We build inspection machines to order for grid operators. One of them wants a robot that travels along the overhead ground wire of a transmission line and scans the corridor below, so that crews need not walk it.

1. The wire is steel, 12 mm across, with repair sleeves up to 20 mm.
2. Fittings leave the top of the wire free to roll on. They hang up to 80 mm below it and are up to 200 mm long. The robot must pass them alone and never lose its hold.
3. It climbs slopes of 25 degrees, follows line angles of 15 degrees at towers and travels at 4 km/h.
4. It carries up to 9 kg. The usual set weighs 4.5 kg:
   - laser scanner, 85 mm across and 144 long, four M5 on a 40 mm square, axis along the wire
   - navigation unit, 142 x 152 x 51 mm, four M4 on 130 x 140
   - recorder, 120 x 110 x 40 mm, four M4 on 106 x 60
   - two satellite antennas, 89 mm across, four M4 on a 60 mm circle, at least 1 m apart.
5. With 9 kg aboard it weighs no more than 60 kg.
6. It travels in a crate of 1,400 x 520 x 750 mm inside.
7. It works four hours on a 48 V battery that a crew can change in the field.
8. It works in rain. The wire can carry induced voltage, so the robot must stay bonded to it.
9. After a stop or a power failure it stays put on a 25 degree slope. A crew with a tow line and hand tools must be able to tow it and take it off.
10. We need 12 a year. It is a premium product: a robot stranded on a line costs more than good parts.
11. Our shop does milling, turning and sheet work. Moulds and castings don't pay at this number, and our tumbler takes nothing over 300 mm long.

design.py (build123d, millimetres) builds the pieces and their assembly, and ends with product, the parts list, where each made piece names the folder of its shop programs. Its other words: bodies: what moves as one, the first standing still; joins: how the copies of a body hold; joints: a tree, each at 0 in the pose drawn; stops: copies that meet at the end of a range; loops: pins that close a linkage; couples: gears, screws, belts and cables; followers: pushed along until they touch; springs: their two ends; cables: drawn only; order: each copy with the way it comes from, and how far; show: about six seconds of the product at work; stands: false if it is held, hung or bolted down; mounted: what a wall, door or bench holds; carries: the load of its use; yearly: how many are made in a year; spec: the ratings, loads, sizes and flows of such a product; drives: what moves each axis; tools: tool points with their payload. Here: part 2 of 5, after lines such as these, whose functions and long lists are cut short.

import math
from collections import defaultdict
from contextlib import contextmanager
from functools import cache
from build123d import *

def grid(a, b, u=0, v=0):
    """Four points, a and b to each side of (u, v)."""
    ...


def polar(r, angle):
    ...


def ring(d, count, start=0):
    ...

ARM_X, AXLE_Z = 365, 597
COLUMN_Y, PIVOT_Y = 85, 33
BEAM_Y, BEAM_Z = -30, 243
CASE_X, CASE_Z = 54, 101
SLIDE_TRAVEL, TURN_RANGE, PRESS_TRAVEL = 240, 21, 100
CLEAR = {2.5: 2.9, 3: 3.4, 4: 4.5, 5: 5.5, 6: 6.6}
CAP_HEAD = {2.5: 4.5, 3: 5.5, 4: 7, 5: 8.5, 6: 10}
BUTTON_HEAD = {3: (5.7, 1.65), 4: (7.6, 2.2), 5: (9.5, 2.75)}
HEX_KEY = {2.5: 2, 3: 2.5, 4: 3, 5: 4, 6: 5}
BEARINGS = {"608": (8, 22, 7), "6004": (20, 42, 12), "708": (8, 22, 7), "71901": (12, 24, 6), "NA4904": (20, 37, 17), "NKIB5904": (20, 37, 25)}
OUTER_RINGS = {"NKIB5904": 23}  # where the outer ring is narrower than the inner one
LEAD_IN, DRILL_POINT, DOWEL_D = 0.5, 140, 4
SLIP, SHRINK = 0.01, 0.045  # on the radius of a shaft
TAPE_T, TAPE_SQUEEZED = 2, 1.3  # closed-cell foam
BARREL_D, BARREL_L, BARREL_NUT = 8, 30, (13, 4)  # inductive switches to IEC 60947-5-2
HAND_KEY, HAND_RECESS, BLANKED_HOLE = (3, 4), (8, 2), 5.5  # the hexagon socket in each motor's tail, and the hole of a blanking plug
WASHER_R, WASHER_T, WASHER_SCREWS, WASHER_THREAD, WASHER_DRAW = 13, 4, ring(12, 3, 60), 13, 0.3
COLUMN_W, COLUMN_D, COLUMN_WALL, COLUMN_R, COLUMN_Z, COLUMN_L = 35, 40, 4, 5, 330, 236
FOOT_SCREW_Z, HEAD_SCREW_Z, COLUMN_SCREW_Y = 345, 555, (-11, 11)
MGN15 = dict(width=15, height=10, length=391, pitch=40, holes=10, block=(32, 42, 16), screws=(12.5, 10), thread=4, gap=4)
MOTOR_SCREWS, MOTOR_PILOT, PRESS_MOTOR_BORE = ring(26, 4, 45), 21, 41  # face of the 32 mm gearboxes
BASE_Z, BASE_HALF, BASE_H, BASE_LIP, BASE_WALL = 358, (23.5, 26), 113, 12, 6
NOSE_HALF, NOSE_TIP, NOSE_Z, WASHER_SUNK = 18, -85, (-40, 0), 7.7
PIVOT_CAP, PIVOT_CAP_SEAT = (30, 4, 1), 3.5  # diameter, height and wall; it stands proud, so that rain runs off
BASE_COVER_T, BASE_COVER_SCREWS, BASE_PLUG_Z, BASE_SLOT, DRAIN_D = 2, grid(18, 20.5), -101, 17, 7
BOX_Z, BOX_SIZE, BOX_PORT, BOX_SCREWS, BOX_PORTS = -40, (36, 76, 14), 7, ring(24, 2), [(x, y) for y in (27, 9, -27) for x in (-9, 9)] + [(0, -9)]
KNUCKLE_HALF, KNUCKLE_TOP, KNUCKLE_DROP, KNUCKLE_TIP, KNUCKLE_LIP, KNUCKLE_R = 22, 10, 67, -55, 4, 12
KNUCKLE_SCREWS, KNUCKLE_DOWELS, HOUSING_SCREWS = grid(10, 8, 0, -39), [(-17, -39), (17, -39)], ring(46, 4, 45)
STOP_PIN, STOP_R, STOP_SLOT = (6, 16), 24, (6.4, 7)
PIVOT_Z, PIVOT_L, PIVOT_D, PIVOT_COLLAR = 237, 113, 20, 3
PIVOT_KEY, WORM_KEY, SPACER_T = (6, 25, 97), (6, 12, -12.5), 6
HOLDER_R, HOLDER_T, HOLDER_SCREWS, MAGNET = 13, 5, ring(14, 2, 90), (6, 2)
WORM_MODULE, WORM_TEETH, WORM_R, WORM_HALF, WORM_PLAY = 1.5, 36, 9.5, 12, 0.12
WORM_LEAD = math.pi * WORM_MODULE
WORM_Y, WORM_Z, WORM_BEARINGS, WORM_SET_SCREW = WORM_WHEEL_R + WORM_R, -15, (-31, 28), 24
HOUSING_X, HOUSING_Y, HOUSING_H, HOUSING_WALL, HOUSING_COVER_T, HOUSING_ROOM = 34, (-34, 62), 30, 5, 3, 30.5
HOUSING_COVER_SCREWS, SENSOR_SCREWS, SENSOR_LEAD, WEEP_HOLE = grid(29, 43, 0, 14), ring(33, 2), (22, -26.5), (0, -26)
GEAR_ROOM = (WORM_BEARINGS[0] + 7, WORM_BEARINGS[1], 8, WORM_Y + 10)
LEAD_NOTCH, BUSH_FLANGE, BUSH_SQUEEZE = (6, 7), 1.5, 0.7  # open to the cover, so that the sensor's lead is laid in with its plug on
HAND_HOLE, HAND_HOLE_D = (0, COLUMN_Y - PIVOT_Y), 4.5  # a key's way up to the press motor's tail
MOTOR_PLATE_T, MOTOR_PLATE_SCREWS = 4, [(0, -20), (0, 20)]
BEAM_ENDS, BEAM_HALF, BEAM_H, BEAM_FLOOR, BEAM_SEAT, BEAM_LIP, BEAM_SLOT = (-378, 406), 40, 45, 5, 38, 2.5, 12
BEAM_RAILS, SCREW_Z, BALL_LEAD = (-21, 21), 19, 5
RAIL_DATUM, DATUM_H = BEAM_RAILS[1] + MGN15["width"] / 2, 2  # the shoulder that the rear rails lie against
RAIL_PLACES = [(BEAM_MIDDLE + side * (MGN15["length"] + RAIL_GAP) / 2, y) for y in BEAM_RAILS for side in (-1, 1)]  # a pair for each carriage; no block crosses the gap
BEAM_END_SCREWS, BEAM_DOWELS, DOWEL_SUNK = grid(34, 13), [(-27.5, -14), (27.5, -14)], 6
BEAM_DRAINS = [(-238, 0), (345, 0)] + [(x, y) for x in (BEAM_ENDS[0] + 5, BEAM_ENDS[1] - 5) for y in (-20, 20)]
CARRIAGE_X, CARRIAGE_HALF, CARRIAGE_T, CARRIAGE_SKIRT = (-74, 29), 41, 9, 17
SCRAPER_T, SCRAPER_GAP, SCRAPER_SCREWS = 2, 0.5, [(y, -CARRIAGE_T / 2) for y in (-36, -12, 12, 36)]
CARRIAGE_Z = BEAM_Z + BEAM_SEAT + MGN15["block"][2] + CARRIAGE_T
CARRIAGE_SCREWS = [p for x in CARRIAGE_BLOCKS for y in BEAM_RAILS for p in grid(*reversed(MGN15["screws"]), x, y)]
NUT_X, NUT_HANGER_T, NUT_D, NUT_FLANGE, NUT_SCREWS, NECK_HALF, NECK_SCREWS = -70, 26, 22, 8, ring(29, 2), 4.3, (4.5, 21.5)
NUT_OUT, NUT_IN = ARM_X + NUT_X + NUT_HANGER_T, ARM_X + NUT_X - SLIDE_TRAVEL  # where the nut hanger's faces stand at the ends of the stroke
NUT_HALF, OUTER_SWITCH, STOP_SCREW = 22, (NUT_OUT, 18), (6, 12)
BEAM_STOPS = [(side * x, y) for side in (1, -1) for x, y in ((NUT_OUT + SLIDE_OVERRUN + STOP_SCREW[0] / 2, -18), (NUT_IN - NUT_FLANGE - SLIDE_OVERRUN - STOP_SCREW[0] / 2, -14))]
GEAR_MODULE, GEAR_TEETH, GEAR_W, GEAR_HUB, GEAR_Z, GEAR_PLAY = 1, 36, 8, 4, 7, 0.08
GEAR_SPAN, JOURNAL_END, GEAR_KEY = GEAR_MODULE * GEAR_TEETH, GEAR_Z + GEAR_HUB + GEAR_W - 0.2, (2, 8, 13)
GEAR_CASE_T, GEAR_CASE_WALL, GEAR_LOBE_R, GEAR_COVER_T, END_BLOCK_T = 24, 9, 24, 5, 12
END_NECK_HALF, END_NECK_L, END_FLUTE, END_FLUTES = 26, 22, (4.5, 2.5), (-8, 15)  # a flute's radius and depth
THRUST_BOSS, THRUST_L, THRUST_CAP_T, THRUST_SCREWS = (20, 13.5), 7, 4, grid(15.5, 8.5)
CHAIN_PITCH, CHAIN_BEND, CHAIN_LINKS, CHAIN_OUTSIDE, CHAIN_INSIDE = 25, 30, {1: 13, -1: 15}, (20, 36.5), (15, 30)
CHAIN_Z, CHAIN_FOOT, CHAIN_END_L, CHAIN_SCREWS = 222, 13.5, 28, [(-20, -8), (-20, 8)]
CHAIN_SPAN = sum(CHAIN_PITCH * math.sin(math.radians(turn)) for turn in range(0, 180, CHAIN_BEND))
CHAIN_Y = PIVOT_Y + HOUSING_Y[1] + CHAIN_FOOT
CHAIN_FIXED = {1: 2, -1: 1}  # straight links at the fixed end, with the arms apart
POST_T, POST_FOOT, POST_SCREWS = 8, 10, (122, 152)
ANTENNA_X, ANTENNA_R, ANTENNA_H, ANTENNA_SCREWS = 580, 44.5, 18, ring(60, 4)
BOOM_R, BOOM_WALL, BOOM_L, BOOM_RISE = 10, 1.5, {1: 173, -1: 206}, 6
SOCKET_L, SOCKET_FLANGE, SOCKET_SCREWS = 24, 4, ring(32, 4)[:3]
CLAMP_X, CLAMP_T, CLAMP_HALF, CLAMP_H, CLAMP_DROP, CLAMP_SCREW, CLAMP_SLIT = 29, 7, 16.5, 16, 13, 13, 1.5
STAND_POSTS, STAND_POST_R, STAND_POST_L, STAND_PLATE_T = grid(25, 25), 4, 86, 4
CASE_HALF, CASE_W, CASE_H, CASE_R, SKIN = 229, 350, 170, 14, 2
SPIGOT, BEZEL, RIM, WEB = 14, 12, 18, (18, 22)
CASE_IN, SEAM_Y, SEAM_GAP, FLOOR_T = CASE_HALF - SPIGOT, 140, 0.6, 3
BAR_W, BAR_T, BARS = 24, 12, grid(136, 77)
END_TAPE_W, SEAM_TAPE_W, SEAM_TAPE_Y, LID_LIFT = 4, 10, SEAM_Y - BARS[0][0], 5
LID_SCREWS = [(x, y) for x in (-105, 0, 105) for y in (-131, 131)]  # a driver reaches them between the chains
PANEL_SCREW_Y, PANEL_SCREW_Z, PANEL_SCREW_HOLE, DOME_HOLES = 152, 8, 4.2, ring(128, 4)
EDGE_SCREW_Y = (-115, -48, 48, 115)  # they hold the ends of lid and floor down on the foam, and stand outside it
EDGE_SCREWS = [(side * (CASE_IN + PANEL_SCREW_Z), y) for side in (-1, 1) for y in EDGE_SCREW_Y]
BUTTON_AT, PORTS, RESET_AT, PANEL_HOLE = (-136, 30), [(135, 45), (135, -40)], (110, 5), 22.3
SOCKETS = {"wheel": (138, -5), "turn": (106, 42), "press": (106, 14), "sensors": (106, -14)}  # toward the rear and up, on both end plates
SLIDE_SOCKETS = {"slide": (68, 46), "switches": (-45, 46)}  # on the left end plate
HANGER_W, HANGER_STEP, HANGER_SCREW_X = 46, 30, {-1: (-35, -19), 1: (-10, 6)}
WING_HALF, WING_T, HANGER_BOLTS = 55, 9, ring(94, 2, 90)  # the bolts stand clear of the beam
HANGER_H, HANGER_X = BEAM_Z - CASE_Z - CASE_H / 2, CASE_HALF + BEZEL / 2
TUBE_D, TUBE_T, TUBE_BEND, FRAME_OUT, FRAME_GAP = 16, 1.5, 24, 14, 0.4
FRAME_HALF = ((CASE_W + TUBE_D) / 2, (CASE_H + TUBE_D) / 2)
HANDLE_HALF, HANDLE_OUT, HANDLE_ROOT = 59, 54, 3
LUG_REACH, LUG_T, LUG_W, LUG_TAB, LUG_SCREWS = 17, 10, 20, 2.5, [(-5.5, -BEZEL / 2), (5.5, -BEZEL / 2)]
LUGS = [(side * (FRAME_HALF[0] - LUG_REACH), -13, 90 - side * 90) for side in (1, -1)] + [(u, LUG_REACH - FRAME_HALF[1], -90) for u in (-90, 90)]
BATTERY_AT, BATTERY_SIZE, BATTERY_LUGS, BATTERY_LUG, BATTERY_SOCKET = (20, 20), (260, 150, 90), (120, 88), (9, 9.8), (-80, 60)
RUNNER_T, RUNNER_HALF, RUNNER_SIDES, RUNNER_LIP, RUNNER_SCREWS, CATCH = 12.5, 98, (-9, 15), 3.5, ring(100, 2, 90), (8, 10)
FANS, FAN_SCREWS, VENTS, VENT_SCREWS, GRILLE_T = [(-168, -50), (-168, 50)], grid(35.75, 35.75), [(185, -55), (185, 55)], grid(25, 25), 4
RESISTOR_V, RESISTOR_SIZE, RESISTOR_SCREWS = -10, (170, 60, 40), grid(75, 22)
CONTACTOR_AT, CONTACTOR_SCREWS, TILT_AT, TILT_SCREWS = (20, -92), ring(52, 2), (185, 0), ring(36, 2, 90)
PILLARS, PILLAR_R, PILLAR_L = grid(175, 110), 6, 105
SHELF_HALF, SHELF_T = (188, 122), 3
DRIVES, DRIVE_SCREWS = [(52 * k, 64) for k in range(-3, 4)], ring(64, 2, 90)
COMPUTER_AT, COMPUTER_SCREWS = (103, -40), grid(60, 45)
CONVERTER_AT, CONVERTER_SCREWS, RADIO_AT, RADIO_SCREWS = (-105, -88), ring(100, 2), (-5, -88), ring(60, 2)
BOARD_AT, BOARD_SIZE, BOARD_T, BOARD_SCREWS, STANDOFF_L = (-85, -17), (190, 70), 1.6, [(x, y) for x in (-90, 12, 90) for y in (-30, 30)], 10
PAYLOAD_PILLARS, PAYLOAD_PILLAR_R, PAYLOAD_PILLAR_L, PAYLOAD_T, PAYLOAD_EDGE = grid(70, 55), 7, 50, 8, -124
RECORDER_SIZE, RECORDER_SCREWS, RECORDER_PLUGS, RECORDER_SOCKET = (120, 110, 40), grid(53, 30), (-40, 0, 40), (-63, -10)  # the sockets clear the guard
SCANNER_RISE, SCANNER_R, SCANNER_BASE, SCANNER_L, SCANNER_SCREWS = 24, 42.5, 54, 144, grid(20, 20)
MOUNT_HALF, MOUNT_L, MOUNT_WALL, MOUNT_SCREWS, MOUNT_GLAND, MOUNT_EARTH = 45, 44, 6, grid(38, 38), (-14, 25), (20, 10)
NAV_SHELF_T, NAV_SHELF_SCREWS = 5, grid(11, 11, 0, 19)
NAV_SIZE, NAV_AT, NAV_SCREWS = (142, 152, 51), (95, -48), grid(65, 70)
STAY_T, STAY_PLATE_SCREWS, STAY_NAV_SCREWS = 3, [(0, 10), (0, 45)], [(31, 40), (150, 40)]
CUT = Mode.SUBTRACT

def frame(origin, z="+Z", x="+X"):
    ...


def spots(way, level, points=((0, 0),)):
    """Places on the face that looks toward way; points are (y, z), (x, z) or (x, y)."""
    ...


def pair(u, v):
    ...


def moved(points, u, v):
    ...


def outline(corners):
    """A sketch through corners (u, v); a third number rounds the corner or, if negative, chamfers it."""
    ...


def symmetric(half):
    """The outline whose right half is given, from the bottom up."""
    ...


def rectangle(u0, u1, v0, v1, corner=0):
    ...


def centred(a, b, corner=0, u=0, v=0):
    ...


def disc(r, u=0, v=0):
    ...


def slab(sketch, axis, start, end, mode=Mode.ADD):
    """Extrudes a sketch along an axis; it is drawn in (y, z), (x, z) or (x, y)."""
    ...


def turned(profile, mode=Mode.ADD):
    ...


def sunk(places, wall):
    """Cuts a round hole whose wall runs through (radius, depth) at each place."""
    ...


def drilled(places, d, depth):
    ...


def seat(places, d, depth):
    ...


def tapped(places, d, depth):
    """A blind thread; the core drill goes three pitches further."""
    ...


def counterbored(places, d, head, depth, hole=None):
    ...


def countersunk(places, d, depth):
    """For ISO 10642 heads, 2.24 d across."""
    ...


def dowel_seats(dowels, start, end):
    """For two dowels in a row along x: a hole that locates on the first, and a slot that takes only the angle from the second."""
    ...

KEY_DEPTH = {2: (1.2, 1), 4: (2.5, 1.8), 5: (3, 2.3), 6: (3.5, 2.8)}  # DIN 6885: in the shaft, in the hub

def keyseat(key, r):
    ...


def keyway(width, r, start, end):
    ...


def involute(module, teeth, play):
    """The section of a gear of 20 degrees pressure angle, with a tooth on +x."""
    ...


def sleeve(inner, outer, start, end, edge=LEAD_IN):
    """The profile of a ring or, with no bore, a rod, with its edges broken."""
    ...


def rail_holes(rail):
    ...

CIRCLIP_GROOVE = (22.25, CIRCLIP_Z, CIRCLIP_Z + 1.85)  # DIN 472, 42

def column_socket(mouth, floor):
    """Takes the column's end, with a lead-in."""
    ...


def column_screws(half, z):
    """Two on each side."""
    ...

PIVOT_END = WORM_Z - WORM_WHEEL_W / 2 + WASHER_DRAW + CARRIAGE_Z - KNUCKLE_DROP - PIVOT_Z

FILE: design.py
PIVOT_SHAFT = [(0, PIVOT_END), (PIVOT_D / 2 - SLIP, PIVOT_END, -LEAD_IN), (PIVOT_D / 2 - SLIP, -PIVOT_COLLAR), (11.75, -PIVOT_COLLAR, -0.3), (11.75, 0, -0.3), (PIVOT_D / 2, 0),
               (PIVOT_D / 2, PIVOT_L, -LEAD_IN), (0, PIVOT_L)]
WORM_KEYSEAT = (WORM_KEY[0], WORM_KEY[1] + 2 * WORM_KEY[0] + 1, WORM_KEY[2] - WORM_KEY[0] / 2 - 0.5)  # it runs out at the shaft's end
PIVOT_SPACER = sleeve(PIVOT_D / 2 + 0.1, 12, 0, SPACER_T, 0.3)
SLEEVE_Z = BEARINGS["NKIB5904"][2]
SLEEVE_L = CARRIAGE_Z + KNUCKLE_TOP - KNUCKLE_LIP - PIVOT_Z - SLEEVE_Z - BEARINGS["NA4904"][2]  # between the pivot's bearings
OUTER_SLEEVE_Z = OUTER_RINGS["NKIB5904"]
OUTER_SLEEVE_L = SLEEVE_Z + SLEEVE_L - OUTER_SLEEVE_Z
PIVOT_BORE = BEARINGS["NA4904"][1]
PIVOT_SLEEVE, OUTER_SLEEVE = sleeve(PIVOT_D / 2 + 0.1, 11.75, 0, SLEEVE_L, 0.3), sleeve(PIVOT_BORE / 2 - 2, PIVOT_BORE / 2 - 0.1, 0, OUTER_SLEEVE_L, 0.3)
MAGNET_HOLDER = sleeve(0, HOLDER_R, 0, HOLDER_T)
WORM_TIP, WORM_ROOT, WORM_NECK = WORM_R + WORM_MODULE, WORM_R - 1.25 * WORM_MODULE, 6.2
WORM_GAP = WORM_LEAD / 2 + WORM_PLAY - 2.5 * WORM_MODULE * math.tan(math.radians(20))  # at the root
WORM = [(0, WORM_BEARINGS[0]), (4, WORM_BEARINGS[0], -LEAD_IN), (4, WORM_BEARINGS[0] + 7), (WORM_NECK, WORM_BEARINGS[0] + 7), (WORM_NECK, -WORM_HALF - 4), (WORM_TIP, -WORM_HALF + 2),
        (WORM_TIP, WORM_HALF - 2), (WORM_NECK, WORM_HALF + 4), (WORM_NECK, WORM_SET_SCREW - 4.5), (7.5, WORM_SET_SCREW - 3.2), (7.5, WORM_BEARINGS[1]), (6, WORM_BEARINGS[1]),
        (6, HOUSING_X - 0.3, -LEAD_IN), (3, HOUSING_X - 0.3, -0.3), (3, WORM_HALF + 4), (0, WORM_HALF + 4)]


@cache
def make_arm_base():
    (x, y), floor, pivot = BASE_HALF, COLUMN_Z - BASE_Z, [(0, PIVOT_Y - COLUMN_Y)]
    swing = TURN_RANGE - math.degrees((STOP_SLOT[0] - STOP_PIN[0]) / 2 / STOP_R)
    with BuildPart() as base:
        slab(centred(x, y, 2), "Z", -BASE_H, 0)
        slab(outline([(-x, -y, 2), (x, -y, 2), (x, 5 - y), (-x, 5 - y)]), "Z", 0, BASE_LIP)
        slab(symmetric([(NOSE_HALF, NOSE_TIP, 4), (NOSE_HALF, -y - 8, 8.2), (x, -y, 2), (x, 5 - y)]), "Z", *NOSE_Z)
        column_socket(0, floor)
        drilled(spots("-Z", -BASE_H), PRESS_MOTOR_BORE, BASE_H + floor - BASE_WALL)
        drilled(spots("+Z", floor), MOTOR_PILOT, BASE_WALL)
        drilled(spots("+Z", floor, MOTOR_SCREWS), CLEAR[3], BASE_WALL)
        drilled(spots("+X", x, [(0, floor - 0.5)]), DRAIN_D, 2 * x)  # drains the socket to both sides, level with the motor's pilot
        drilled(spots("+Z", NOSE_Z[1], pivot), 2 * WASHER_R + 1, WASHER_SUNK)
        seat(spots("+Z", NOSE_Z[1], pivot), PIVOT_CAP[0], PIVOT_CAP_SEAT)
        seat(spots("-Z", NOSE_Z[0], pivot), PIVOT_D, NOSE_Z[1] - NOSE_Z[0])
        slab(rectangle(0, PIVOT_D / 2 + KEY_DEPTH[6][1], pivot[0][1] - 3, pivot[0][1] + 3), "Z", *NOSE_Z, CUT)
        with BuildSketch(Plane.XY.offset(NOSE_Z[0])):
            SlotArc(Edge.make_three_point_arc(*moved([polar(STOP_R, turn - 90) for turn in (-swing, 0, swing)], *pivot[0])), STOP_SLOT[0])
        extrude(amount=STOP_SLOT[1], mode=CUT)
        drilled(column_screws(x, FOOT_SCREW_Z - BASE_Z), CLEAR[4], x - COLUMN_W / 2)
        tapped(spots("-Z", -BASE_H, BASE_COVER_SCREWS), 3, 7)
        tapped(spots("+Y", y, moved(BOX_SCREWS, 0, BOX_Z)), 3, 5)
        slab(rectangle(-BASE_SLOT / 2, BASE_SLOT / 2, -BASE_H - BASE_SLOT, BASE_PLUG_Z + BASE_SLOT / 2, BASE_SLOT / 2), "Y", 0, y, CUT)  # for the motor's socket
    return base.part


@cache
def make_base_cover():
    with BuildPart() as cover:
        slab(centred(*BASE_HALF, 2), "Z", 0, BASE_COVER_T)
        drilled(spots("+Z", BASE_COVER_T, BASE_COVER_SCREWS), CLEAR[3], BASE_COVER_T)
        drilled(spots("+Z", BASE_COVER_T, ring(PRESS_MOTOR_BORE - DRAIN_D, 2)), DRAIN_D, BASE_COVER_T)
        drilled(spots("+Z", BASE_COVER_T), DRAIN_D, BASE_COVER_T)  # for the key that winds the press by hand
    return cover.part


@cache
def make_knuckle():
    section = lambda front: symmetric([(KNUCKLE_HALF, front, 5), (KNUCKLE_HALF, KNUCKLE_HALF, KNUCKLE_R)])
    with BuildPart() as knuckle:
        slab(section(-KNUCKLE_HALF), "Z", -KNUCKLE_DROP, 0)
        slab(section(KNUCKLE_TIP), "Z", 0, KNUCKLE_TOP)
        seat(spots("-Z", -KNUCKLE_DROP), PIVOT_BORE, KNUCKLE_DROP + KNUCKLE_TOP - KNUCKLE_LIP)
        seat(spots("+Z", KNUCKLE_TOP), 32, KNUCKLE_LIP)
        counterbored(spots("+Z", KNUCKLE_TOP, KNUCKLE_SCREWS), 5, 5.2, KNUCKLE_TOP)
        drilled(spots("+Z", KNUCKLE_TOP, KNUCKLE_DOWELS), DOWEL_D, KNUCKLE_TOP)
        drilled(spots("+Z", KNUCKLE_TOP, [(0, -STOP_R)]), STOP_PIN[0], STOP_PIN[1] / 2 + 0.5)
        tapped(spots("-Z", -KNUCKLE_DROP, HOUSING_SCREWS), 4, 9)
    return knuckle.part


@cache
def make_pivot_shaft():
    with BuildPart() as shaft:
        turned(PIVOT_SHAFT)
        keyseat(PIVOT_KEY, PIVOT_D / 2)
        keyseat(WORM_KEYSEAT, PIVOT_D / 2)
        tapped(spots("+Z", PIVOT_L, WASHER_SCREWS), 5, WASHER_THREAD)
        tapped(spots("-Z", PIVOT_END, HOLDER_SCREWS), 3, 6)
    return shaft.part


@cache
def make_magnet_holder():
    """Keeps the worm wheel on, and the magnet 3 mm from the shaft's steel."""
    with BuildPart() as holder:
        turned(MAGNET_HOLDER)
        drilled(spots("-Z", 0), MAGNET[0] + 0.1, MAGNET[1])
        countersunk(spots("-Z", 0, HOLDER_SCREWS), 3, HOLDER_T)
    return holder.part


@cache
def make_pivot_spacer():
    with BuildPart() as spacer:
        turned(PIVOT_SPACER)
    return spacer.part


@cache
def make_pivot_sleeve():
    with BuildPart() as tube:
        turned(PIVOT_SLEEVE)
    return tube.part


@cache
def make_outer_sleeve():
    with BuildPart() as tube:
        turned(OUTER_SLEEVE)
    return tube.part


@cache
def make_worm():
    deep = 2.5 * WORM_MODULE
    flare = deep * math.tan(math.radians(20))
    gap = Plane.XZ * outline([(WORM_ROOT, -WORM_GAP / 2), (WORM_ROOT + deep, -WORM_GAP / 2 - flare), (WORM_ROOT + deep, WORM_GAP / 2 + flare), (WORM_ROOT, WORM_GAP / 2)])
    turn = Solid.sweep(gap, Wire([Edge.make_helix(WORM_LEAD, WORM_LEAD, WORM_R)]), is_frenet=True)
    with BuildPart() as worm:
        turned(WORM)
        for k in range(-4, 4):
            add(turn.moved(Pos(0, 0, k * WORM_LEAD)), mode=CUT)
        drilled(spots("+Y", 7.5, [(0, WORM_SET_SCREW)]), 3, 7.5)
    return worm.part


def housing_outline():
    return rectangle(-HOUSING_X, HOUSING_X, *HOUSING_Y, 2)


def chain_turns(side, shift=0):
    """How far a chain turns at each pin, from its fixed end, when its bend has rolled on by shift links."""
    start = CHAIN_FIXED[side] + shift
    return [round(CHAIN_BEND * max(0, min(1, k + 1 - start, start + 180 / CHAIN_BEND - k))) for k in range(CHAIN_LINKS[side] + 1)]


def chain_places(side):
    """The fixed end, each link and the moving end; x runs along the chain, and y toward the inside of its bend."""
    at = frame((CASE_X + side * (HANGER_X + CHAIN_SCREWS[0][0]), CHAIN_Y + CHAIN_SPAN, CHAIN_Z), *(("+Z", "-X") if side > 0 else ("-Z", "+X")))
    found = [at]
    for turn in chain_turns(side)[:-1]:
        found.append(at * Rot(0, 0, turn))
        at = found[-1] * Pos(CHAIN_PITCH, 0)
    return found + [at * Rot(0, 180, 0)]


def chain_screws(end, level=-CHAIN_FOOT):
    return [end * s for s in spots("+Y", level, CHAIN_SCREWS)]


@cache
def make_worm_housing():
    worm = [(WORM_Y, WORM_Z)]
    with BuildPart() as housing:
        slab(housing_outline(), "Z", -HOUSING_H, 0)
        with BuildSketch(Plane.XY.offset(-HOUSING_H)):
            Circle(HOUSING_ROOM)
            add(rectangle(*GEAR_ROOM, 4.5))
        extrude(amount=HOUSING_H - HOUSING_WALL, mode=CUT)
        seat(spots("+Z", 0), PIVOT_BORE, 2.2)
        drilled(spots("+Z", 0), 32, HOUSING_WALL)
        countersunk(spots("-Z", -HOUSING_WALL, HOUSING_SCREWS), 4, HOUSING_WALL)
        seat(spots("+X", HOUSING_X, worm), 24, HOUSING_X - WORM_BEARINGS[0] - 7)
        drilled(spots("+X", HOUSING_X, worm), 22, HOUSING_X - WORM_BEARINGS[0])
        drilled(spots("+X", HOUSING_X, worm), 18, HOUSING_X - WORM_BEARINGS[0] + 1)
        tapped(spots("+X", HOUSING_X, [(WORM_Y + v, WORM_Z) for _, v in MOTOR_PLATE_SCREWS[1:]]), 4, 8)
        drilled(spots("+X", HOUSING_X, [(WORM_Y + v, WORM_Z) for _, v in MOTOR_PLATE_SCREWS[:1]]), 4, 10)
        tapped(spots("-Z", -HOUSING_H, HOUSING_COVER_SCREWS), 3, 6)
        for side in (1, -1):  # the chain's end, for either arm
            tapped([Pos(-side * ARM_X, -PIVOT_Y, KNUCKLE_DROP - CARRIAGE_Z) * s for s in chain_screws(chain_places(side)[-1])], 3, 7)
        slab(centred(LEAD_NOTCH[0] / 2, LEAD_NOTCH[1] / 2, 0, *SENSOR_LEAD), "X", -HOUSING_X, 0, CUT)
        drilled(spots("+Z", 0, [HAND_HOLE]), HAND_HOLE_D, HOUSING_H)
    return housing.part


@cache
def make_worm_cover():
    with BuildPart() as cover:
        slab(housing_outline(), "Z", 0, HOUSING_COVER_T)
        drilled(spots("+Z", HOUSING_COVER_T, HOUSING_COVER_SCREWS + SENSOR_SCREWS + [WEEP_HOLE]), CLEAR[3], HOUSING_COVER_T)
        drilled(spots("+Z", HOUSING_COVER_T, [HAND_HOLE]), HAND_HOLE_D, HOUSING_COVER_T)
    return cover.part


POST_FACE, POST_Z = CHAIN_Y + CHAIN_SPAN + CHAIN_FOOT - BEAM_Y, CHAIN_Z - CASE_Z - CASE_H / 2


@cache
def make_chain_post():
    """Stands on an end plate and holds a chain's fixed end; x runs toward the rear from the middle of the case."""
    toe, heel, top = POST_SCREWS[0] - 7, POST_FACE + 11, POST_Z + CHAIN_OUTSIDE[1] / 2 - 3
    with BuildPart() as post:
        slab(outline([(toe, 0), (heel, 0, 8), (heel, top, 3), (POST_FACE, top), (POST_FACE, POST_FOOT, 4), (toe, POST_FOOT, 2)]), "Z", 0, POST_T)
        drilled(spots("+Y", POST_FOOT, [(u, POST_T / 2) for u in POST_SCREWS]), CLEAR[4], POST_FOOT)
        tapped(spots("-X", POST_FACE, [(POST_Z + v, POST_T / 2) for _, v in CHAIN_SCREWS]), 3, 7)
    return post.part


@cache
def make_motor_plate():
    with BuildPart() as plate:
        slab(centred(HOUSING_H / 2, 25, 3), "Z", 0, MOTOR_PLATE_T)
        drilled(spots("+Z", MOTOR_PLATE_T), 16.4, MOTOR_PLATE_T)
        countersunk(spots("+Z", MOTOR_PLATE_T, MOTOR_SCREWS), 3, MOTOR_PLATE_T)
        drilled(spots("+Z", MOTOR_PLATE_T, MOTOR_PLATE_SCREWS), CLEAR[4], MOTOR_PLATE_T)
    return plate.part


# ---------------------------------------------------------------- beam and slide

SLIDE_GEAR = [(4, 0, -0.3), (6.2, 0), (6.2, GEAR_HUB), (GEAR_SPAN / 2 + GEAR_MODULE, GEAR_HUB), (GEAR_SPAN / 2 + GEAR_MODULE, GEAR_HUB + GEAR_W), (4, GEAR_HUB + GEAR_W, -0.3)]


def beam_section(stock=0):
    """Two ledges for the rails over a channel for the screw, with a boss in each corner."""
    top, ledge, inner = BEAM_SEAT + stock, BEAM_SEAT - BEAM_FLOOR, BEAM_HALF - BEAM_LIP
    lip, channel = [(BEAM_HALF, 0, 1), (BEAM_HALF, BEAM_H, 0.5), (inner, BEAM_H, 0.5)], [(BEAM_SLOT, top), (BEAM_SLOT, ledge), (28, ledge), (28, 26), (36, 26), (36, 12), (24, 12), (24, BEAM_FLOOR)]
    datum = [(inner, BEAM_SEAT + DATUM_H), (RAIL_DATUM - stock, BEAM_SEAT + DATUM_H), (RAIL_DATUM - stock, top)]
    return outline([*lip, *datum, *channel, *((-c[0], *c[1:]) for c in reversed([*lip, (inner, top), *channel]))])


def beam_rail_screws():
    return [(x + s, y) for x, y in RAIL_PLACES for s in rail_holes(MGN15)]


def beam_foot_screws():
    return [(CASE_X + side * HANGER_X + x, 0) for side in (-1, 1) for x in HANGER_SCREW_X[side]]


def beam_switches():
    """The mouth of each end switch's thread, in the floor and in the rear wall, and how far the switch stands in: about 1 from the passing nut hanger."""
    return [(*spots("-Z", 0, [OUTER_SWITCH]), BEAM_FLOOR - 0.2), (*spots("+Y", BEAM_HALF, [(NUT_IN, SCREW_Z)]), BEAM_HALF - NUT_HALF - 1)]


@cache
def make_beam():
    with BuildPart() as beam:
        slab(beam_section(), "X", *BEAM_ENDS)
        drilled(spots("+Z", BEAM_SEAT, beam_rail_screws()), 3, BEAM_FLOOR)
        countersunk(spots("+Z", BEAM_FLOOR, beam_foot_screws()), 5, BEAM_FLOOR)
        drilled([mouth for mouth, _ in beam_switches()], BARREL_D, BEAM_FLOOR)
        drilled(spots("-Z", 0, BEAM_STOPS), STOP_SCREW[0], BEAM_FLOOR)
        drilled(spots("-Z", 0, BEAM_DRAINS), DRAIN_D, BEAM_FLOOR)
        for way, end in zip(("-X", "+X"), BEAM_ENDS):
            tapped(spots(way, end, moved(BEAM_END_SCREWS, 0, SCREW_Z)), 5, 15)
            drilled(spots(way, end, moved(BEAM_DOWELS, 0, SCREW_Z)), DOWEL_D, DOWEL_SUNK + 1)
    return beam.part


def neck_screws():
    return [(NUT_X + x, 0) for x in NECK_SCREWS]


def on_carriage(holes, side):
    """Where holes of the knuckle lie on that side of a carriage."""
    return [(x, side * y) for x, y in moved(holes, 0, PIVOT_Y - BEAM_Y)]


def carriage_ends():
    return [frame((CARRIAGE_X[0], 0, 0), "-X", "-Y"), frame((CARRIAGE_X[1], 0, 0), "+X", "+Y")]


@cache
def make_carriage():
    skirt = CARRIAGE_HALF - 3
    with BuildPart() as carriage:
        slab(symmetric([(skirt, -CARRIAGE_T), (skirt, -CARRIAGE_SKIRT), (CARRIAGE_HALF, -CARRIAGE_SKIRT), (CARRIAGE_HALF, 0)]), "X", *CARRIAGE_X)
        counterbored(spots("+Z", 0, CARRIAGE_SCREWS), 3, 4.5, CARRIAGE_T)
        counterbored(spots("+Z", 0, neck_screws()), 4, 4.2, CARRIAGE_T)
        for side in (1, -1):  # both ways round, for either end of the beam
            drilled(spots("+Z", 0, on_carriage(KNUCKLE_SCREWS, side)), 5, CARRIAGE_T)
            dowel_seats(on_carriage(KNUCKLE_DOWELS, side), -CARRIAGE_T, 0)
        tapped([end * s for end in carriage_ends() for s in spots("+Z", 0, SCRAPER_SCREWS)], 3, 5)
    return carriage.part


@cache
def make_scraper():
    """Closes an end of the carriage, and clears the rails of ice and dirt."""
    rail_top = MGN15["height"] - MGN15["block"][2] - CARRIAGE_T
    with BuildPart() as scraper:
        slab(rectangle(-CARRIAGE_HALF, CARRIAGE_HALF, -CARRIAGE_SKIRT, 0, 1), "Z", 0, SCRAPER_T)
        for y in BEAM_RAILS:
            slab(centred(MGN15["width"] / 2 + SCRAPER_GAP, MGN15["height"] / 2 + SCRAPER_GAP, SCRAPER_GAP, y, rail_top - MGN15["height"] / 2), "Z", 0, SCRAPER_T, CUT)
        drilled(spots("+Z", SCRAPER_T, SCRAPER_SCREWS), CLEAR[3], SCRAPER_T)
    return scraper.part

@cache
def make_nut_hanger():
    top = CARRIAGE_Z - CARRIAGE_T - BEAM_Z - SCREW_Z
    with BuildPart() as hanger:
        slab(symmetric([(NUT_HALF, -13, 2), (NUT_HALF, 12, 2), (NECK_HALF, 12, 3.2), (NECK_HALF, top)]), "Z", 0, NUT_HANGER_T)
        seat(spots("-Z", 0), NUT_D, NUT_HANGER_T)
        tapped(spots("-Z", 0, NUT_SCREWS), 4, 10)
        tapped(spots("+Y", top, [(0, z) for z in NECK_SCREWS]), 4, 9)
    return hanger.part


@cache
def make_slide_gear():
    with BuildPart() as gear:
        slab(involute(GEAR_MODULE, GEAR_TEETH, GEAR_PLAY), "Z", GEAR_HUB, GEAR_HUB + GEAR_W)
        slab(disc(SLIDE_GEAR[1][0]), "Z", 0, GEAR_HUB)
        sunk(spots("-Z", 0), [(4.3, 0), (4, 0.3), (4, GEAR_HUB + GEAR_W - 0.3), (4.3, GEAR_HUB + GEAR_W)])
        keyway(2, 4, 0, GEAR_HUB + GEAR_W)
    return gear.part


def gear_case_outline():
    return symmetric([(GEAR_LOBE_R, -GEAR_SPAN - GEAR_LOBE_R, GEAR_LOBE_R), (GEAR_LOBE_R, -SCREW_Z, 5.5), (BEAM_HALF, -SCREW_Z, 1), (BEAM_HALF, BEAM_H - SCREW_Z, 1)])


@cache
def make_gear_case():
    room = GEAR_SPAN / 2 + 2.5
    with BuildPart() as case:
        slab(gear_case_outline(), "Z", 0, GEAR_CASE_T)
        slab(rectangle(-room, room, -GEAR_SPAN - room, room, room), "Z", GEAR_CASE_WALL, GEAR_CASE_T, CUT)
        slab(centred(*THRUST_BOSS, 3), "Z", -THRUST_L, 0)
        seat(spots("-Z", -THRUST_L), 22, THRUST_L + GEAR_Z)
        drilled(spots("-Z", 0), 18, GEAR_CASE_WALL)
        tapped(spots("-Z", -THRUST_L, THRUST_SCREWS), 3, 7)
        dowel_seats(BEAM_DOWELS, 0, DOWEL_SUNK + 1)
        drilled(spots("-Y", -GEAR_SPAN - GEAR_LOBE_R, [(2.5, GEAR_CASE_WALL + 3)]), CLEAR[3], GEAR_LOBE_R - room + 1)  # weep hole
        seat(spots("-Z", 0, [(0, -GEAR_SPAN)]), 16, GEAR_CASE_WALL)
        counterbored(spots("+Z", GEAR_CASE_WALL, moved(MOTOR_SCREWS, 0, -GEAR_SPAN)), 3, 3.2, GEAR_CASE_WALL)
        drilled(spots("+Z", GEAR_CASE_T, BEAM_END_SCREWS), CLEAR[5], GEAR_CASE_T)
    return case.part


@cache
def make_thrust_cap():
    with BuildPart() as cap:
        slab(centred(*THRUST_BOSS, 3), "Z", 0, THRUST_CAP_T)
        drilled(spots("+Z", THRUST_CAP_T), 18, THRUST_CAP_T)
        drilled(spots("+Z", THRUST_CAP_T, THRUST_SCREWS), CLEAR[3], THRUST_CAP_T)
    return cap.part


@cache
def make_gear_cover():
    with BuildPart() as cover:
        slab(gear_case_outline(), "Z", 0, GEAR_COVER_T)
        drilled(spots("+Z", GEAR_COVER_T, BEAM_END_SCREWS), CLEAR[5], GEAR_COVER_T)
        drilled(spots("+Z", GEAR_COVER_T, moved(SOCKET_SCREWS, 0, BOOM_RISE)), 3, GEAR_COVER_T)
    return cover.part


@cache
def make_end_block():
    """Its fluted neck carries the right boom."""
    (r, deep), face = END_FLUTE, END_BLOCK_T + END_NECK_L
    with BuildPart() as block:
        slab(rectangle(-BEAM_HALF, BEAM_HALF, -SCREW_Z, BEAM_H - SCREW_Z, 1), "Z", 0, END_BLOCK_T)
        slab(rectangle(-END_NECK_HALF, END_NECK_HALF, -SCREW_Z, BEAM_H - SCREW_Z, 1), "Z", END_BLOCK_T, face)
        drilled(spots("+Z", face, [p for v in END_FLUTES for p in pair(END_NECK_HALF + r - deep, v)]), 2 * r, END_NECK_L)
        seat(spots("-Z", 0), 22, 8)  # this bearing floats, the gear case's pair locates the screw
        drilled(spots("-Z", 0), 18, 10)
        dowel_seats(BEAM_DOWELS, 0, DOWEL_SUNK + 0.5)
        counterbored(spots("+Z", END_BLOCK_T, BEAM_END_SCREWS), 5, 5.2, END_BLOCK_T)
        tapped(spots("+Z", face, moved(SOCKET_SCREWS, 0, BOOM_RISE)), 3, 6)
    return block.part


def hanger(profile, side):
    with BuildPart() as part:
        slab(outline(profile), "Y", -HANGER_W / 2, HANGER_W / 2)
        slab(centred(BEZEL / 2, WING_HALF), "Z", 0, WING_T)
        drilled(spots("+Z", WING_T, HANGER_BOLTS), CLEAR[6], WING_T)
        tapped(spots("+Z", HANGER_H, [(x, 0) for x in HANGER_SCREW_X[side]]), 5, 13)
    return part.part


@cache
def make_left_hanger():
    foot = BEZEL / 2
    return hanger([(foot, 0), (foot, HANGER_STEP), (-12, HANGER_STEP, 6.2), (-12, HANGER_H), (-43, HANGER_H), (-43, 42, 4), (-27, 20, 4), (-foot, 20, 6.2), (-foot, 0)], -1)


@cache
def make_right_hanger():
    foot = BEZEL / 2
    return hanger([(foot, 0), (foot, 16, 6.2), (15, 28, 4), (15, HANGER_H), (-19, HANGER_H), (-11, 14, 4), (-foot, 6, 6.2), (-foot, 0)], 1)


# ---------------------------------------------------------------- antenna stands

BOOM_SOCKET = [(BOOM_R + 0.15, 0), (20, 0), (20, SOCKET_FLANGE, -LEAD_IN), (12.5, SOCKET_FLANGE), (12.5, SOCKET_L, -1), (BOOM_R + 0.15, SOCKET_L, -LEAD_IN)]


@cache
def make_boom_socket():
    with BuildPart() as socket:
        turned(BOOM_SOCKET)
        drilled(spots("+Z", SOCKET_FLANGE, SOCKET_SCREWS), CLEAR[3], SOCKET_FLANGE)
    return socket.part


def boom(side):
    with BuildPart() as tube:
        turned(sleeve(BOOM_R - BOOM_WALL, BOOM_R, 0, BOOM_L[side], 0))
    return tube.part


@cache
def make_right_boom():
    return boom(1)


@cache
def make_left_boom():
    return boom(-1)


@cache
def make_boom_clamp():
    with BuildPart() as clamp:
        slab(rectangle(-CLAMP_HALF, CLAMP_HALF, -CLAMP_DROP, CLAMP_H, 1), "Z", -CLAMP_T / 2, CLAMP_T / 2)
        slab(disc(BOOM_R + SLIP), "Z", -CLAMP_T / 2, CLAMP_T / 2, CUT)
        slab(rectangle(-CLAMP_HALF, 0, -CLAMP_SLIT / 2, CLAMP_SLIT / 2), "Z", -CLAMP_T / 2, CLAMP_T / 2, CUT)
        drilled(spots("-Y", -CLAMP_DROP, [(-CLAMP_SCREW, 0)]), CLEAR[3], CLAMP_DROP)
        drilled(spots("+Y", CLAMP_H, [(-CLAMP_SCREW, 0)]), 3, CLAMP_H)
        tapped(spots("+Y", CLAMP_H, [(CLAMP_SCREW, 0)]), 3, 7)
    return clamp.part


@cache
def make_stand_base():
    with BuildPart() as plate:
        slab(centred(36, 33, 8), "Z", 0, STAND_PLATE_T)
        drilled(spots("+Z", STAND_PLATE_T, STAND_POSTS), CLEAR[4], STAND_PLATE_T)
        drilled(spots("+Z", STAND_PLATE_T, grid(CLAMP_X, CLAMP_SCREW)), CLEAR[3], STAND_PLATE_T)
    return plate.part


@cache
def make_stand_top():
    with BuildPart() as plate:
        slab(disc(ANTENNA_R + 0.5), "Z", 0, STAND_PLATE_T)
        drilled(spots("+Z", STAND_PLATE_T), 18, STAND_PLATE_T)
        countersunk(spots("+Z", STAND_PLATE_T, STAND_POSTS), 4, STAND_PLATE_T)
        drilled(spots("+Z", STAND_PLATE_T, ANTENNA_SCREWS), CLEAR[4], STAND_PLATE_T)
    return plate.part


def pillar(r, length, thread):
    with BuildPart() as part:
        turned(sleeve(0, r, 0, length, 0.3))
        tapped(spots("+Z", length) + spots("-Z", 0), thread, 2.5 * thread)
    return part.part


@cache
def make_stand_post():
    return pillar(STAND_POST_R, STAND_POST_L, 4)


# ---------------------------------------------------------------- case


def inside_skin(depth=0):
    """The section of the case under its sheets, or so much further in."""
    return centred(CASE_W / 2 - SKIN - depth, CASE_H / 2 - SKIN - depth, CASE_R - SKIN - depth)


def lug_places():
    """On the face of an end plate."""
    return [Pos(u, v) * Rot(0, 0, turn) for u, v, turn in LUGS]


def lug_screws(level=0):
    return spots("+X", LUG_REACH - TUBE_D / 2 + level, LUG_SCREWS)


def end_sockets(side):
    return {lead: (side * u, v) for lead, (u, v) in (SOCKETS if side > 0 else SOCKETS | SLIDE_SOCKETS).items()}


def end_plate(side, ports, holes, screw):
    """z runs outward from the inner face."""
    w, h, face = CASE_W / 2, CASE_H / 2, SPIGOT + BEZEL
    sheet_screws = [(u, PANEL_SCREW_Z) for u in (-PANEL_SCREW_Y, *EDGE_SCREW_Y, PANEL_SCREW_Y)]
    with BuildPart() as plate:
        slab(inside_skin(TAPE_SQUEEZED), "Z", 0, END_TAPE_W)
        slab(inside_skin(), "Z", END_TAPE_W, SPIGOT)
        slab(centred(w, h, CASE_R), "Z", SPIGOT, face)
        slab(centred(w - RIM, h - RIM, 10.5), "Z", 0, WEB[0], CUT)
        slab(centred(w - RIM, h - RIM, 10.5), "Z", WEB[1], face, CUT)
        counterbored(spots("+Z", face, BARS), 5, 5.2, face)
        tapped(spots("+Z", face, [lug[:2] for lug in LUGS]), 5, 11.5)
        tapped([Pos(0, 0, face) * lug * s for lug in lug_places() for s in lug_screws()], 3, 6.5)
        tapped([s for way, level in (("+Y", h - SKIN), ("-Y", SKIN - h)) for s in spots(way, level, sheet_screws)], 3, 7)
        tapped(spots("+Y", h, [(v, SPIGOT + BEZEL / 2) for _, v in HANGER_BOLTS]), 6, 13)
        tapped(spots("+Y", h, [(side * u, SPIGOT + BEZEL / 2) for u in POST_SCREWS]), 4, 11)
        drilled(spots("+Z", WEB[1], [BUTTON_AT]), PANEL_HOLE, WEB[1] - WEB[0])
        drilled(spots("+Z", WEB[1], [*ports, *end_sockets(side).values()]), 16, WEB[1] - WEB[0])
        drilled(spots("+Z", WEB[1], holes), CLEAR[screw], WEB[1] - WEB[0])
    return plate.part


@cache
def make_left_end_plate():
    return end_plate(-1, [*PORTS, RESET_AT], moved(RESISTOR_SCREWS, 0, RESISTOR_V), 4)


@cache
def make_right_end_plate():
    return end_plate(1, PORTS, PAYLOAD_PILLARS, 5)


@cache
def make_case_bar():
    with BuildPart() as bar:
        slab(centred(BAR_W / 2, BAR_T / 2), "X", -CASE_IN, CASE_IN)
        slab(centred(CASE_IN, SEAM_TAPE_W / 2, 0, 0, SEAM_TAPE_Y), "Z", BAR_T / 2 - TAPE_SQUEEZED, BAR_T / 2, CUT)
        drilled(spots("+Z", BAR_T / 2, [(x, y - BARS[0][0]) for x, y in LID_SCREWS if y > 0]), 4, BAR_T)
        tapped(spots("+X", CASE_IN) + spots("-X", -CASE_IN), 5, 15)
    return bar.part


def panel_screws():
    """In the top and bottom returns."""
    return [s for way, side in (("+Z", 1), ("-Z", -1)) for s in spots(way, side * CASE_H / 2, pair(CASE_IN + PANEL_SCREW_Z, CASE_W / 2 - PANEL_SCREW_Y))]


@cache
def make_side_panel():
    """Its outer face is y = 0."""
    h, leg, r = CASE_H / 2, CASE_W / 2 - SEAM_Y, CASE_R - SKIN
    with BuildPart() as panel:
        slab(outline([(leg, -h), (0, -h, CASE_R), (0, h, CASE_R), (leg, h), (leg, h - SKIN), (SKIN, h - SKIN, r), (SKIN, SKIN - h, r), (leg, SKIN - h)]), "X", SEAM_GAP - CASE_HALF, CASE_HALF - SEAM_GAP)
        drilled(panel_screws(), PANEL_SCREW_HOLE, SKIN)
        drilled(spots("-Y", 0, DOME_HOLES), BLANKED_HOLE, SKIN)
    return panel.part


RUNNERS = [Pos(*BATTERY_AT) * Rot(0, 0, turn) * Pos(BATTERY_LUGS[0], 0) for turn in (0, 180)]


@cache
def make_lid():
    with BuildPart() as lid:
        slab(centred(CASE_HALF - SEAM_GAP, SEAM_Y - SEAM_GAP, 1), "Z", 0, SKIN)
        drilled(spots("+Z", SKIN, LID_SCREWS), CLEAR[4], SKIN)
        drilled(spots("+Z", SKIN, EDGE_SCREWS), CLEAR[3], SKIN)
    return lid.part


@cache
def make_floor():
    """Air comes in through the filtered vents and leaves by the fans; all of these slots face the ground."""
    fans = [p for at in FANS for p in moved(FAN_SCREWS, *at)]
    with BuildPart() as floor:
        with BuildSketch():
            RectangleRounded(2 * (CASE_HALF - SEAM_GAP), 2 * (SEAM_Y - SEAM_GAP), 1)
            for k in range(-3, 4):
                with Locations(*moved(FANS, 10 * k, 0)):
                    SlotOverall(round(2 * math.sqrt(38**2 - (10 * k) ** 2)), 6, rotation=90, mode=CUT)
            with Locations(*VENTS), GridLocations(9, 0, 5, 1):
                SlotOverall(40, 5, rotation=90, mode=CUT)
        extrude(amount=FLOOR_T)
        drilled(spots("+Z", FLOOR_T, LID_SCREWS + PILLARS + fans), CLEAR[4], FLOOR_T)
        drilled(spots("+Z", FLOOR_T, EDGE_SCREWS), CLEAR[3], FLOOR_T)
        drilled([runner * s for runner in RUNNERS for s in spots("+Z", FLOOR_T, RUNNER_SCREWS)], CLEAR[5], FLOOR_T)
        drilled(spots("+Z", FLOOR_T, moved(CONTACTOR_SCREWS, *CONTACTOR_AT) + moved(TILT_SCREWS, *TILT_AT) + [p for at in VENTS for p in moved(VENT_SCREWS, *at)]), 3, FLOOR_T)
    return floor.part


@cache
def make_battery_runner():
    """Carries the battery just above the rear case bar, so that it slides out."""
    (inner, outer), guide = RUNNER_SIDES, BATTERY_SIZE[0] / 2 - BATTERY_LUGS[0] + 0.5
    with BuildPart() as runner:
        slab(rectangle(inner, outer, -RUNNER_HALF, RUNNER_HALF, 1), "Z", 0, RUNNER_T)
        slab(outline([(outer, -RUNNER_HALF, 1), (outer, RUNNER_HALF, 1), (guide, RUNNER_HALF, -2.5), (guide, -RUNNER_HALF, -2.5)]), "Z", RUNNER_T, RUNNER_T + RUNNER_LIP)
        drilled(spots("+Z", RUNNER_T, RUNNER_SCREWS), 5, RUNNER_T)
        drilled(spots("+Z", RUNNER_T, ring(2 * BATTERY_LUGS[1], 2, 90)), 6, RUNNER_T)
    return runner.part


@cache
def make_shelf_pillar():
    return pillar(PILLAR_R, PILLAR_L, 4)


SHELF_UNITS = {"Servo drive": (DRIVES, DRIVE_SCREWS), "Computer": ([COMPUTER_AT], COMPUTER_SCREWS), "Converter": ([CONVERTER_AT], CONVERTER_SCREWS), "Radio": ([RADIO_AT], RADIO_SCREWS)}


@cache
def make_shelf():
    with BuildPart() as shelf:
        slab(centred(*SHELF_HALF, 6), "Z", 0, SHELF_T)
        drilled(spots("+Z", SHELF_T, PILLARS), CLEAR[4], SHELF_T)
        drilled(spots("+Z", SHELF_T, [p for units, screws in SHELF_UNITS.values() for at in units for p in moved(screws, *at)]), 3, SHELF_T)
        drilled(spots("+Z", SHELF_T, moved(BOARD_SCREWS, *BOARD_AT)), 4.2, SHELF_T)
    return shelf.part


@cache
def make_power_board():
    with BuildPart() as board:
        slab(centred(BOARD_SIZE[0] / 2, BOARD_SIZE[1] / 2), "Z", 0, BOARD_T)
        drilled(spots("+Z", BOARD_T, BOARD_SCREWS), 3.2, BOARD_T)
    return board.part


def bent_tube(corners):
    with BuildPart() as tube:
        with BuildLine() as path:
            FilletPolyline(*corners, radius=TUBE_BEND)
        with BuildSketch(Plane(corners[0], z_dir=Vector(corners[1]) - Vector(corners[0]))):
            Circle(TUBE_D / 2)
            Circle(TUBE_D / 2 - TUBE_T, mode=CUT)
        sweep(path=path.wire())
    return tube.part


@cache
def make_guard_frame():
    # A closed hoop; the butt weld in the middle of its top is drawn as its root gap
    return bent_tube([(-FRAME_GAP / 2, FRAME_HALF[1]), *(grid(*FRAME_HALF)[k] for k in (1, 2, 3, 0)), (FRAME_GAP / 2, FRAME_HALF[1])])


@cache
def make_handle():
    with BuildPart() as handle:
        add(bent_tube([(HANDLE_ROOT, -HANDLE_HALF), (HANDLE_OUT, -HANDLE_HALF), (HANDLE_OUT, HANDLE_HALF), (HANDLE_ROOT, HANDLE_HALF)]))
        slab(disc(TUBE_D / 2 + 0.05), "Y", -HANDLE_HALF - TUBE_D, HANDLE_HALF + TUBE_D, CUT)
    return handle.part


@cache
def make_guard_lug():
    """Its tab lies on the end plate's edge."""
    edge = LUG_REACH - TUBE_D / 2
    with BuildPart() as lug:
        slab(rectangle(-7, LUG_REACH, 0, LUG_T), "Y", -LUG_W / 2, LUG_W / 2)
        slab(outline([(edge, 0), (edge, 0.5 - BEZEL, -LEAD_IN), (edge + LUG_TAB, 0.5 - BEZEL), (edge + LUG_TAB, 0)]), "Y", -LUG_W / 2, LUG_W / 2)
        slab(disc(TUBE_D / 2 + 0.05, LUG_REACH, FRAME_OUT), "Y", -LUG_W / 2, LUG_W / 2, CUT)
        drilled(lug_screws(LUG_TAB), CLEAR[3], LUG_TAB)
        drilled(spots("+Z", LUG_T), CLEAR[6], LUG_T)  # wide for an M5, since welding pulls the hoop
    return lug.part


# ---------------------------------------------------------------- scanning set

MOUNT_TOP = SCANNER_RISE + MOUNT_HALF


@cache
def make_payload_pillar():
    return pillar(PAYLOAD_PILLAR_R, PAYLOAD_PILLAR_L, 5)


@cache
def make_payload_plate():
    ear = MOUNT_TOP + 58
    with BuildPart() as plate:
        slab(outline([(PAYLOAD_EDGE, -67, 5), (80, -67, 5), (80, MOUNT_TOP, 5), (PAYLOAD_EDGE + 60, MOUNT_TOP, 5), (PAYLOAD_EDGE + 60, ear, 5), (PAYLOAD_EDGE, ear, 2)]), "Z", 0, PAYLOAD_T)
        drilled(spots("+Z", PAYLOAD_T, PAYLOAD_PILLARS), CLEAR[5], PAYLOAD_T)
        drilled(spots("+Z", PAYLOAD_T, RECORDER_SCREWS), CLEAR[4], PAYLOAD_T)
        countersunk(spots("-Z", 0, moved(MOUNT_SCREWS, 0, SCANNER_RISE)), 5, PAYLOAD_T)
        tapped(spots("-X", PAYLOAD_EDGE, [(MOUNT_TOP + v, PAYLOAD_T / 2) for _, v in STAY_PLATE_SCREWS]), 4, 9)
    return plate.part


@cache
def make_scanner_block():
    room, floor = MOUNT_HALF - MOUNT_WALL, MOUNT_L - 8
    with BuildPart() as block:
        slab(centred(MOUNT_HALF, MOUNT_HALF, 2), "Z", 0, MOUNT_L)
        slab(centred(room, room, 16), "Z", 0, floor, CUT)
        drilled(spots("+Z", MOUNT_L), 14, MOUNT_L - floor)
        drilled(spots("+Z", MOUNT_L, SCANNER_SCREWS), CLEAR[5], MOUNT_L - floor)
        tapped(spots("-Z", 0, MOUNT_SCREWS), 5, 10)
        drilled(spots("+Y", MOUNT_HALF, NAV_SHELF_SCREWS), 4, MOUNT_WALL)
        drilled(spots("-X", -MOUNT_HALF, [MOUNT_GLAND]), 12, MOUNT_WALL)
        drilled(spots("-X", -MOUNT_HALF, [MOUNT_EARTH]), 5, MOUNT_WALL)
    return block.part


def nav_shelf_screws():
    return [(z, x) for x, z in NAV_SHELF_SCREWS]


@cache
def make_nav_shelf():
    tip, edge = NAV_AT[0] + NAV_SIZE[0] / 2, NAV_AT[1] + NAV_SIZE[1] / 2
    with BuildPart() as shelf:
        slab(rectangle(0.5, tip, PAYLOAD_EDGE, edge, 4), "Z", 0, NAV_SHELF_T)
        countersunk(spots("+Z", NAV_SHELF_T, nav_shelf_screws()), 4, NAV_SHELF_T)
        drilled(spots("+Z", NAV_SHELF_T, moved(NAV_SCREWS, *NAV_AT)), 4, NAV_SHELF_T)
    return shelf.part


@cache
def make_stay():
    near, far = (u for u, _ in STAY_NAV_SCREWS)
    with BuildPart() as stay:
        slab(outline([(-7, -4, 2), (near + 4.5, -4, 2), (near + 4.5, 1, 1.5), (far - 4.5, 16, 1.5), (far - 4.5, 10, 2), (far + 4.5, 10, 2), (far + 4.5, 66, 2), (far - 4.5, 66, 2),
                      (far - 4.5, 22, 1.5), (near + 4.5, 7, 1.5), (near + 4.5, 58, 2), (-7, 58, 2)]), "Z", 0, STAY_T)
        slab(rectangle(7, near - 4.5, 2, 49, 2), "Z", 0, STAY_T, CUT)
        drilled(spots("+Z", STAY_T, STAY_PLATE_SCREWS), CLEAR[4], STAY_T)
        drilled(spots("+Z", STAY_T, STAY_NAV_SCREWS), CLEAR[3], STAY_T)
    return stay.part


# ---------------------------------------------------------------- bought pieces



def hexagon(across):
    return outline([polar(across / math.sqrt(3), 60 * k) for k in range(6)])


@cache
def make_screw(kind, d, length):
    """ISO 4762 cap, ISO 7380 button, ISO 10642 countersunk and ISO 4026 set screws."""
    shank, key = [(0, -length), (d / 2, -length, -0.12 * d)], HEX_KEY[d] * (1 if kind == "Cap" else 0.8)
    with BuildPart() as screw:
        if kind == "Cap":
            top, deep = d, 0.55 * d
            turned(shank + [(d / 2, 0), (CAP_HEAD[d] / 2, 0), (CAP_HEAD[d] / 2, d, -0.1 * d), (0, d)])
        elif kind == "Button":
            (across, top), deep = BUTTON_HEAD[d], 0.4 * d
            turned(shank + [(d / 2, 0), (across / 2, 0), (across / 2, 0.3 * top), (0.4 * across, 0.75 * top), (0.27 * across, top), (0, top)])
        elif kind == "Countersunk":
            top, deep = 0, 0.45 * d
            turned(shank + [(d / 2, -0.62 * d), (1.12 * d, 0), (0, 0)])
        else:
            top, deep, key = 0, 0.45 * d, d / 2
            turned(shank + [(d / 2, 0), (0, 0)])
        slab(hexagon(key), "Z", top - deep, top, CUT)
    return screw.part


@cache
def make_ring(inner, outer, height, edge=0):
    """Washers, dowels, magnets, standoffs and bearing rings, standing on z = 0."""
    with BuildPart() as part:
        turned(sleeve(inner / 2, outer / 2, 0, height, edge))
    return part.part


def make_bearing(number, outer):
    bore, outside, width = BEARINGS[number]
    split = bore + 0.32 * (outside - bore)
    return make_ring(split + 0.1, outside, OUTER_RINGS.get(number, width), 0.3) if outer else make_ring(bore, split, width, 0.3)


@cache
def make_nut(d, across, height):
    with BuildPart() as nut:
        slab(hexagon(across), "Z", 0, height)
        drilled(spots("+Z", height), d, height)
    return nut.part


@cache
def make_key(width, length, round_ends=True):
    with BuildPart() as key:
        slab(centred(width / 2, length / 2, width / 2 * round_ends), "X", 0, width)
    return key.part


@cache
def make_circlip():
    with BuildPart() as clip:
        slab(disc(CIRCLIP_GROOVE[0]), "Z", 0, 1.75)
        slab(disc(19, 0.8), "Z", 0, 1.75, CUT)
        slab(rectangle(0, 25, -5, 5), "Z", 0, 1.75, CUT)
    return clip.part


@cache
def make_shaft_clip():
    with BuildPart() as clip:
        slab(disc(5, 0.3), "Z", 0, 0.8)
        slab(disc(3.8), "Z", 0, 0.8, CUT)
        slab(rectangle(-5, 0, -0.6, 0.6), "Z", 0, 0.8, CUT)
    return clip.part


@cache
def make_shaft_seal(shaft, bore, height):
    lip, rim = shaft / 2 - 0.15, bore / 2 + 0.1
    with BuildPart() as seal:
        turned([(rim, 0), (rim, height), (lip, height), (lip, 0.3 * height), (lip + 1.5, 0.3 * height), (lip + 1.5, height - 1.2), (rim - 1.2, height - 1.2), (rim - 1.2, 0)])
    return seal.part


@cache
def make_pivot_cap():
    """A steel cup in a skin of rubber, with the press allowance of a shaft seal to DIN 3760."""
    d, height, wall = PIVOT_CAP
    rim = d / 2 + 0.1
    with BuildPart() as cap:
        turned([(rim - wall, 0), (rim, 0, -0.3), (rim, height, -0.3), (0, height), (0, height - wall), (rim - wall, height - wall)])
    return cap.part


@cache
def make_cable_bush():
    """Slit, so that it goes round the lead; the cover squeezes it shut in the housing's notch."""
    (w, h), wall = LEAD_NOTCH, HOUSING_X + GEAR_ROOM[0]
    with BuildPart() as bush:
        slab(rectangle(-w / 2, w / 2, -h / 2 - BUSH_SQUEEZE, h / 2), "X", 0, wall)
        for start in (-BUSH_FLANGE, wall):
            slab(centred(w / 2 + BUSH_FLANGE, h / 2), "X", start, start + BUSH_FLANGE)
        drilled(spots("-X", -BUSH_FLANGE), 3.1, wall + 2 * BUSH_FLANGE)
        slab(rectangle(0, w, -0.05, 0.05), "X", -BUSH_FLANGE, wall + BUSH_FLANGE, CUT)
    return bush.part
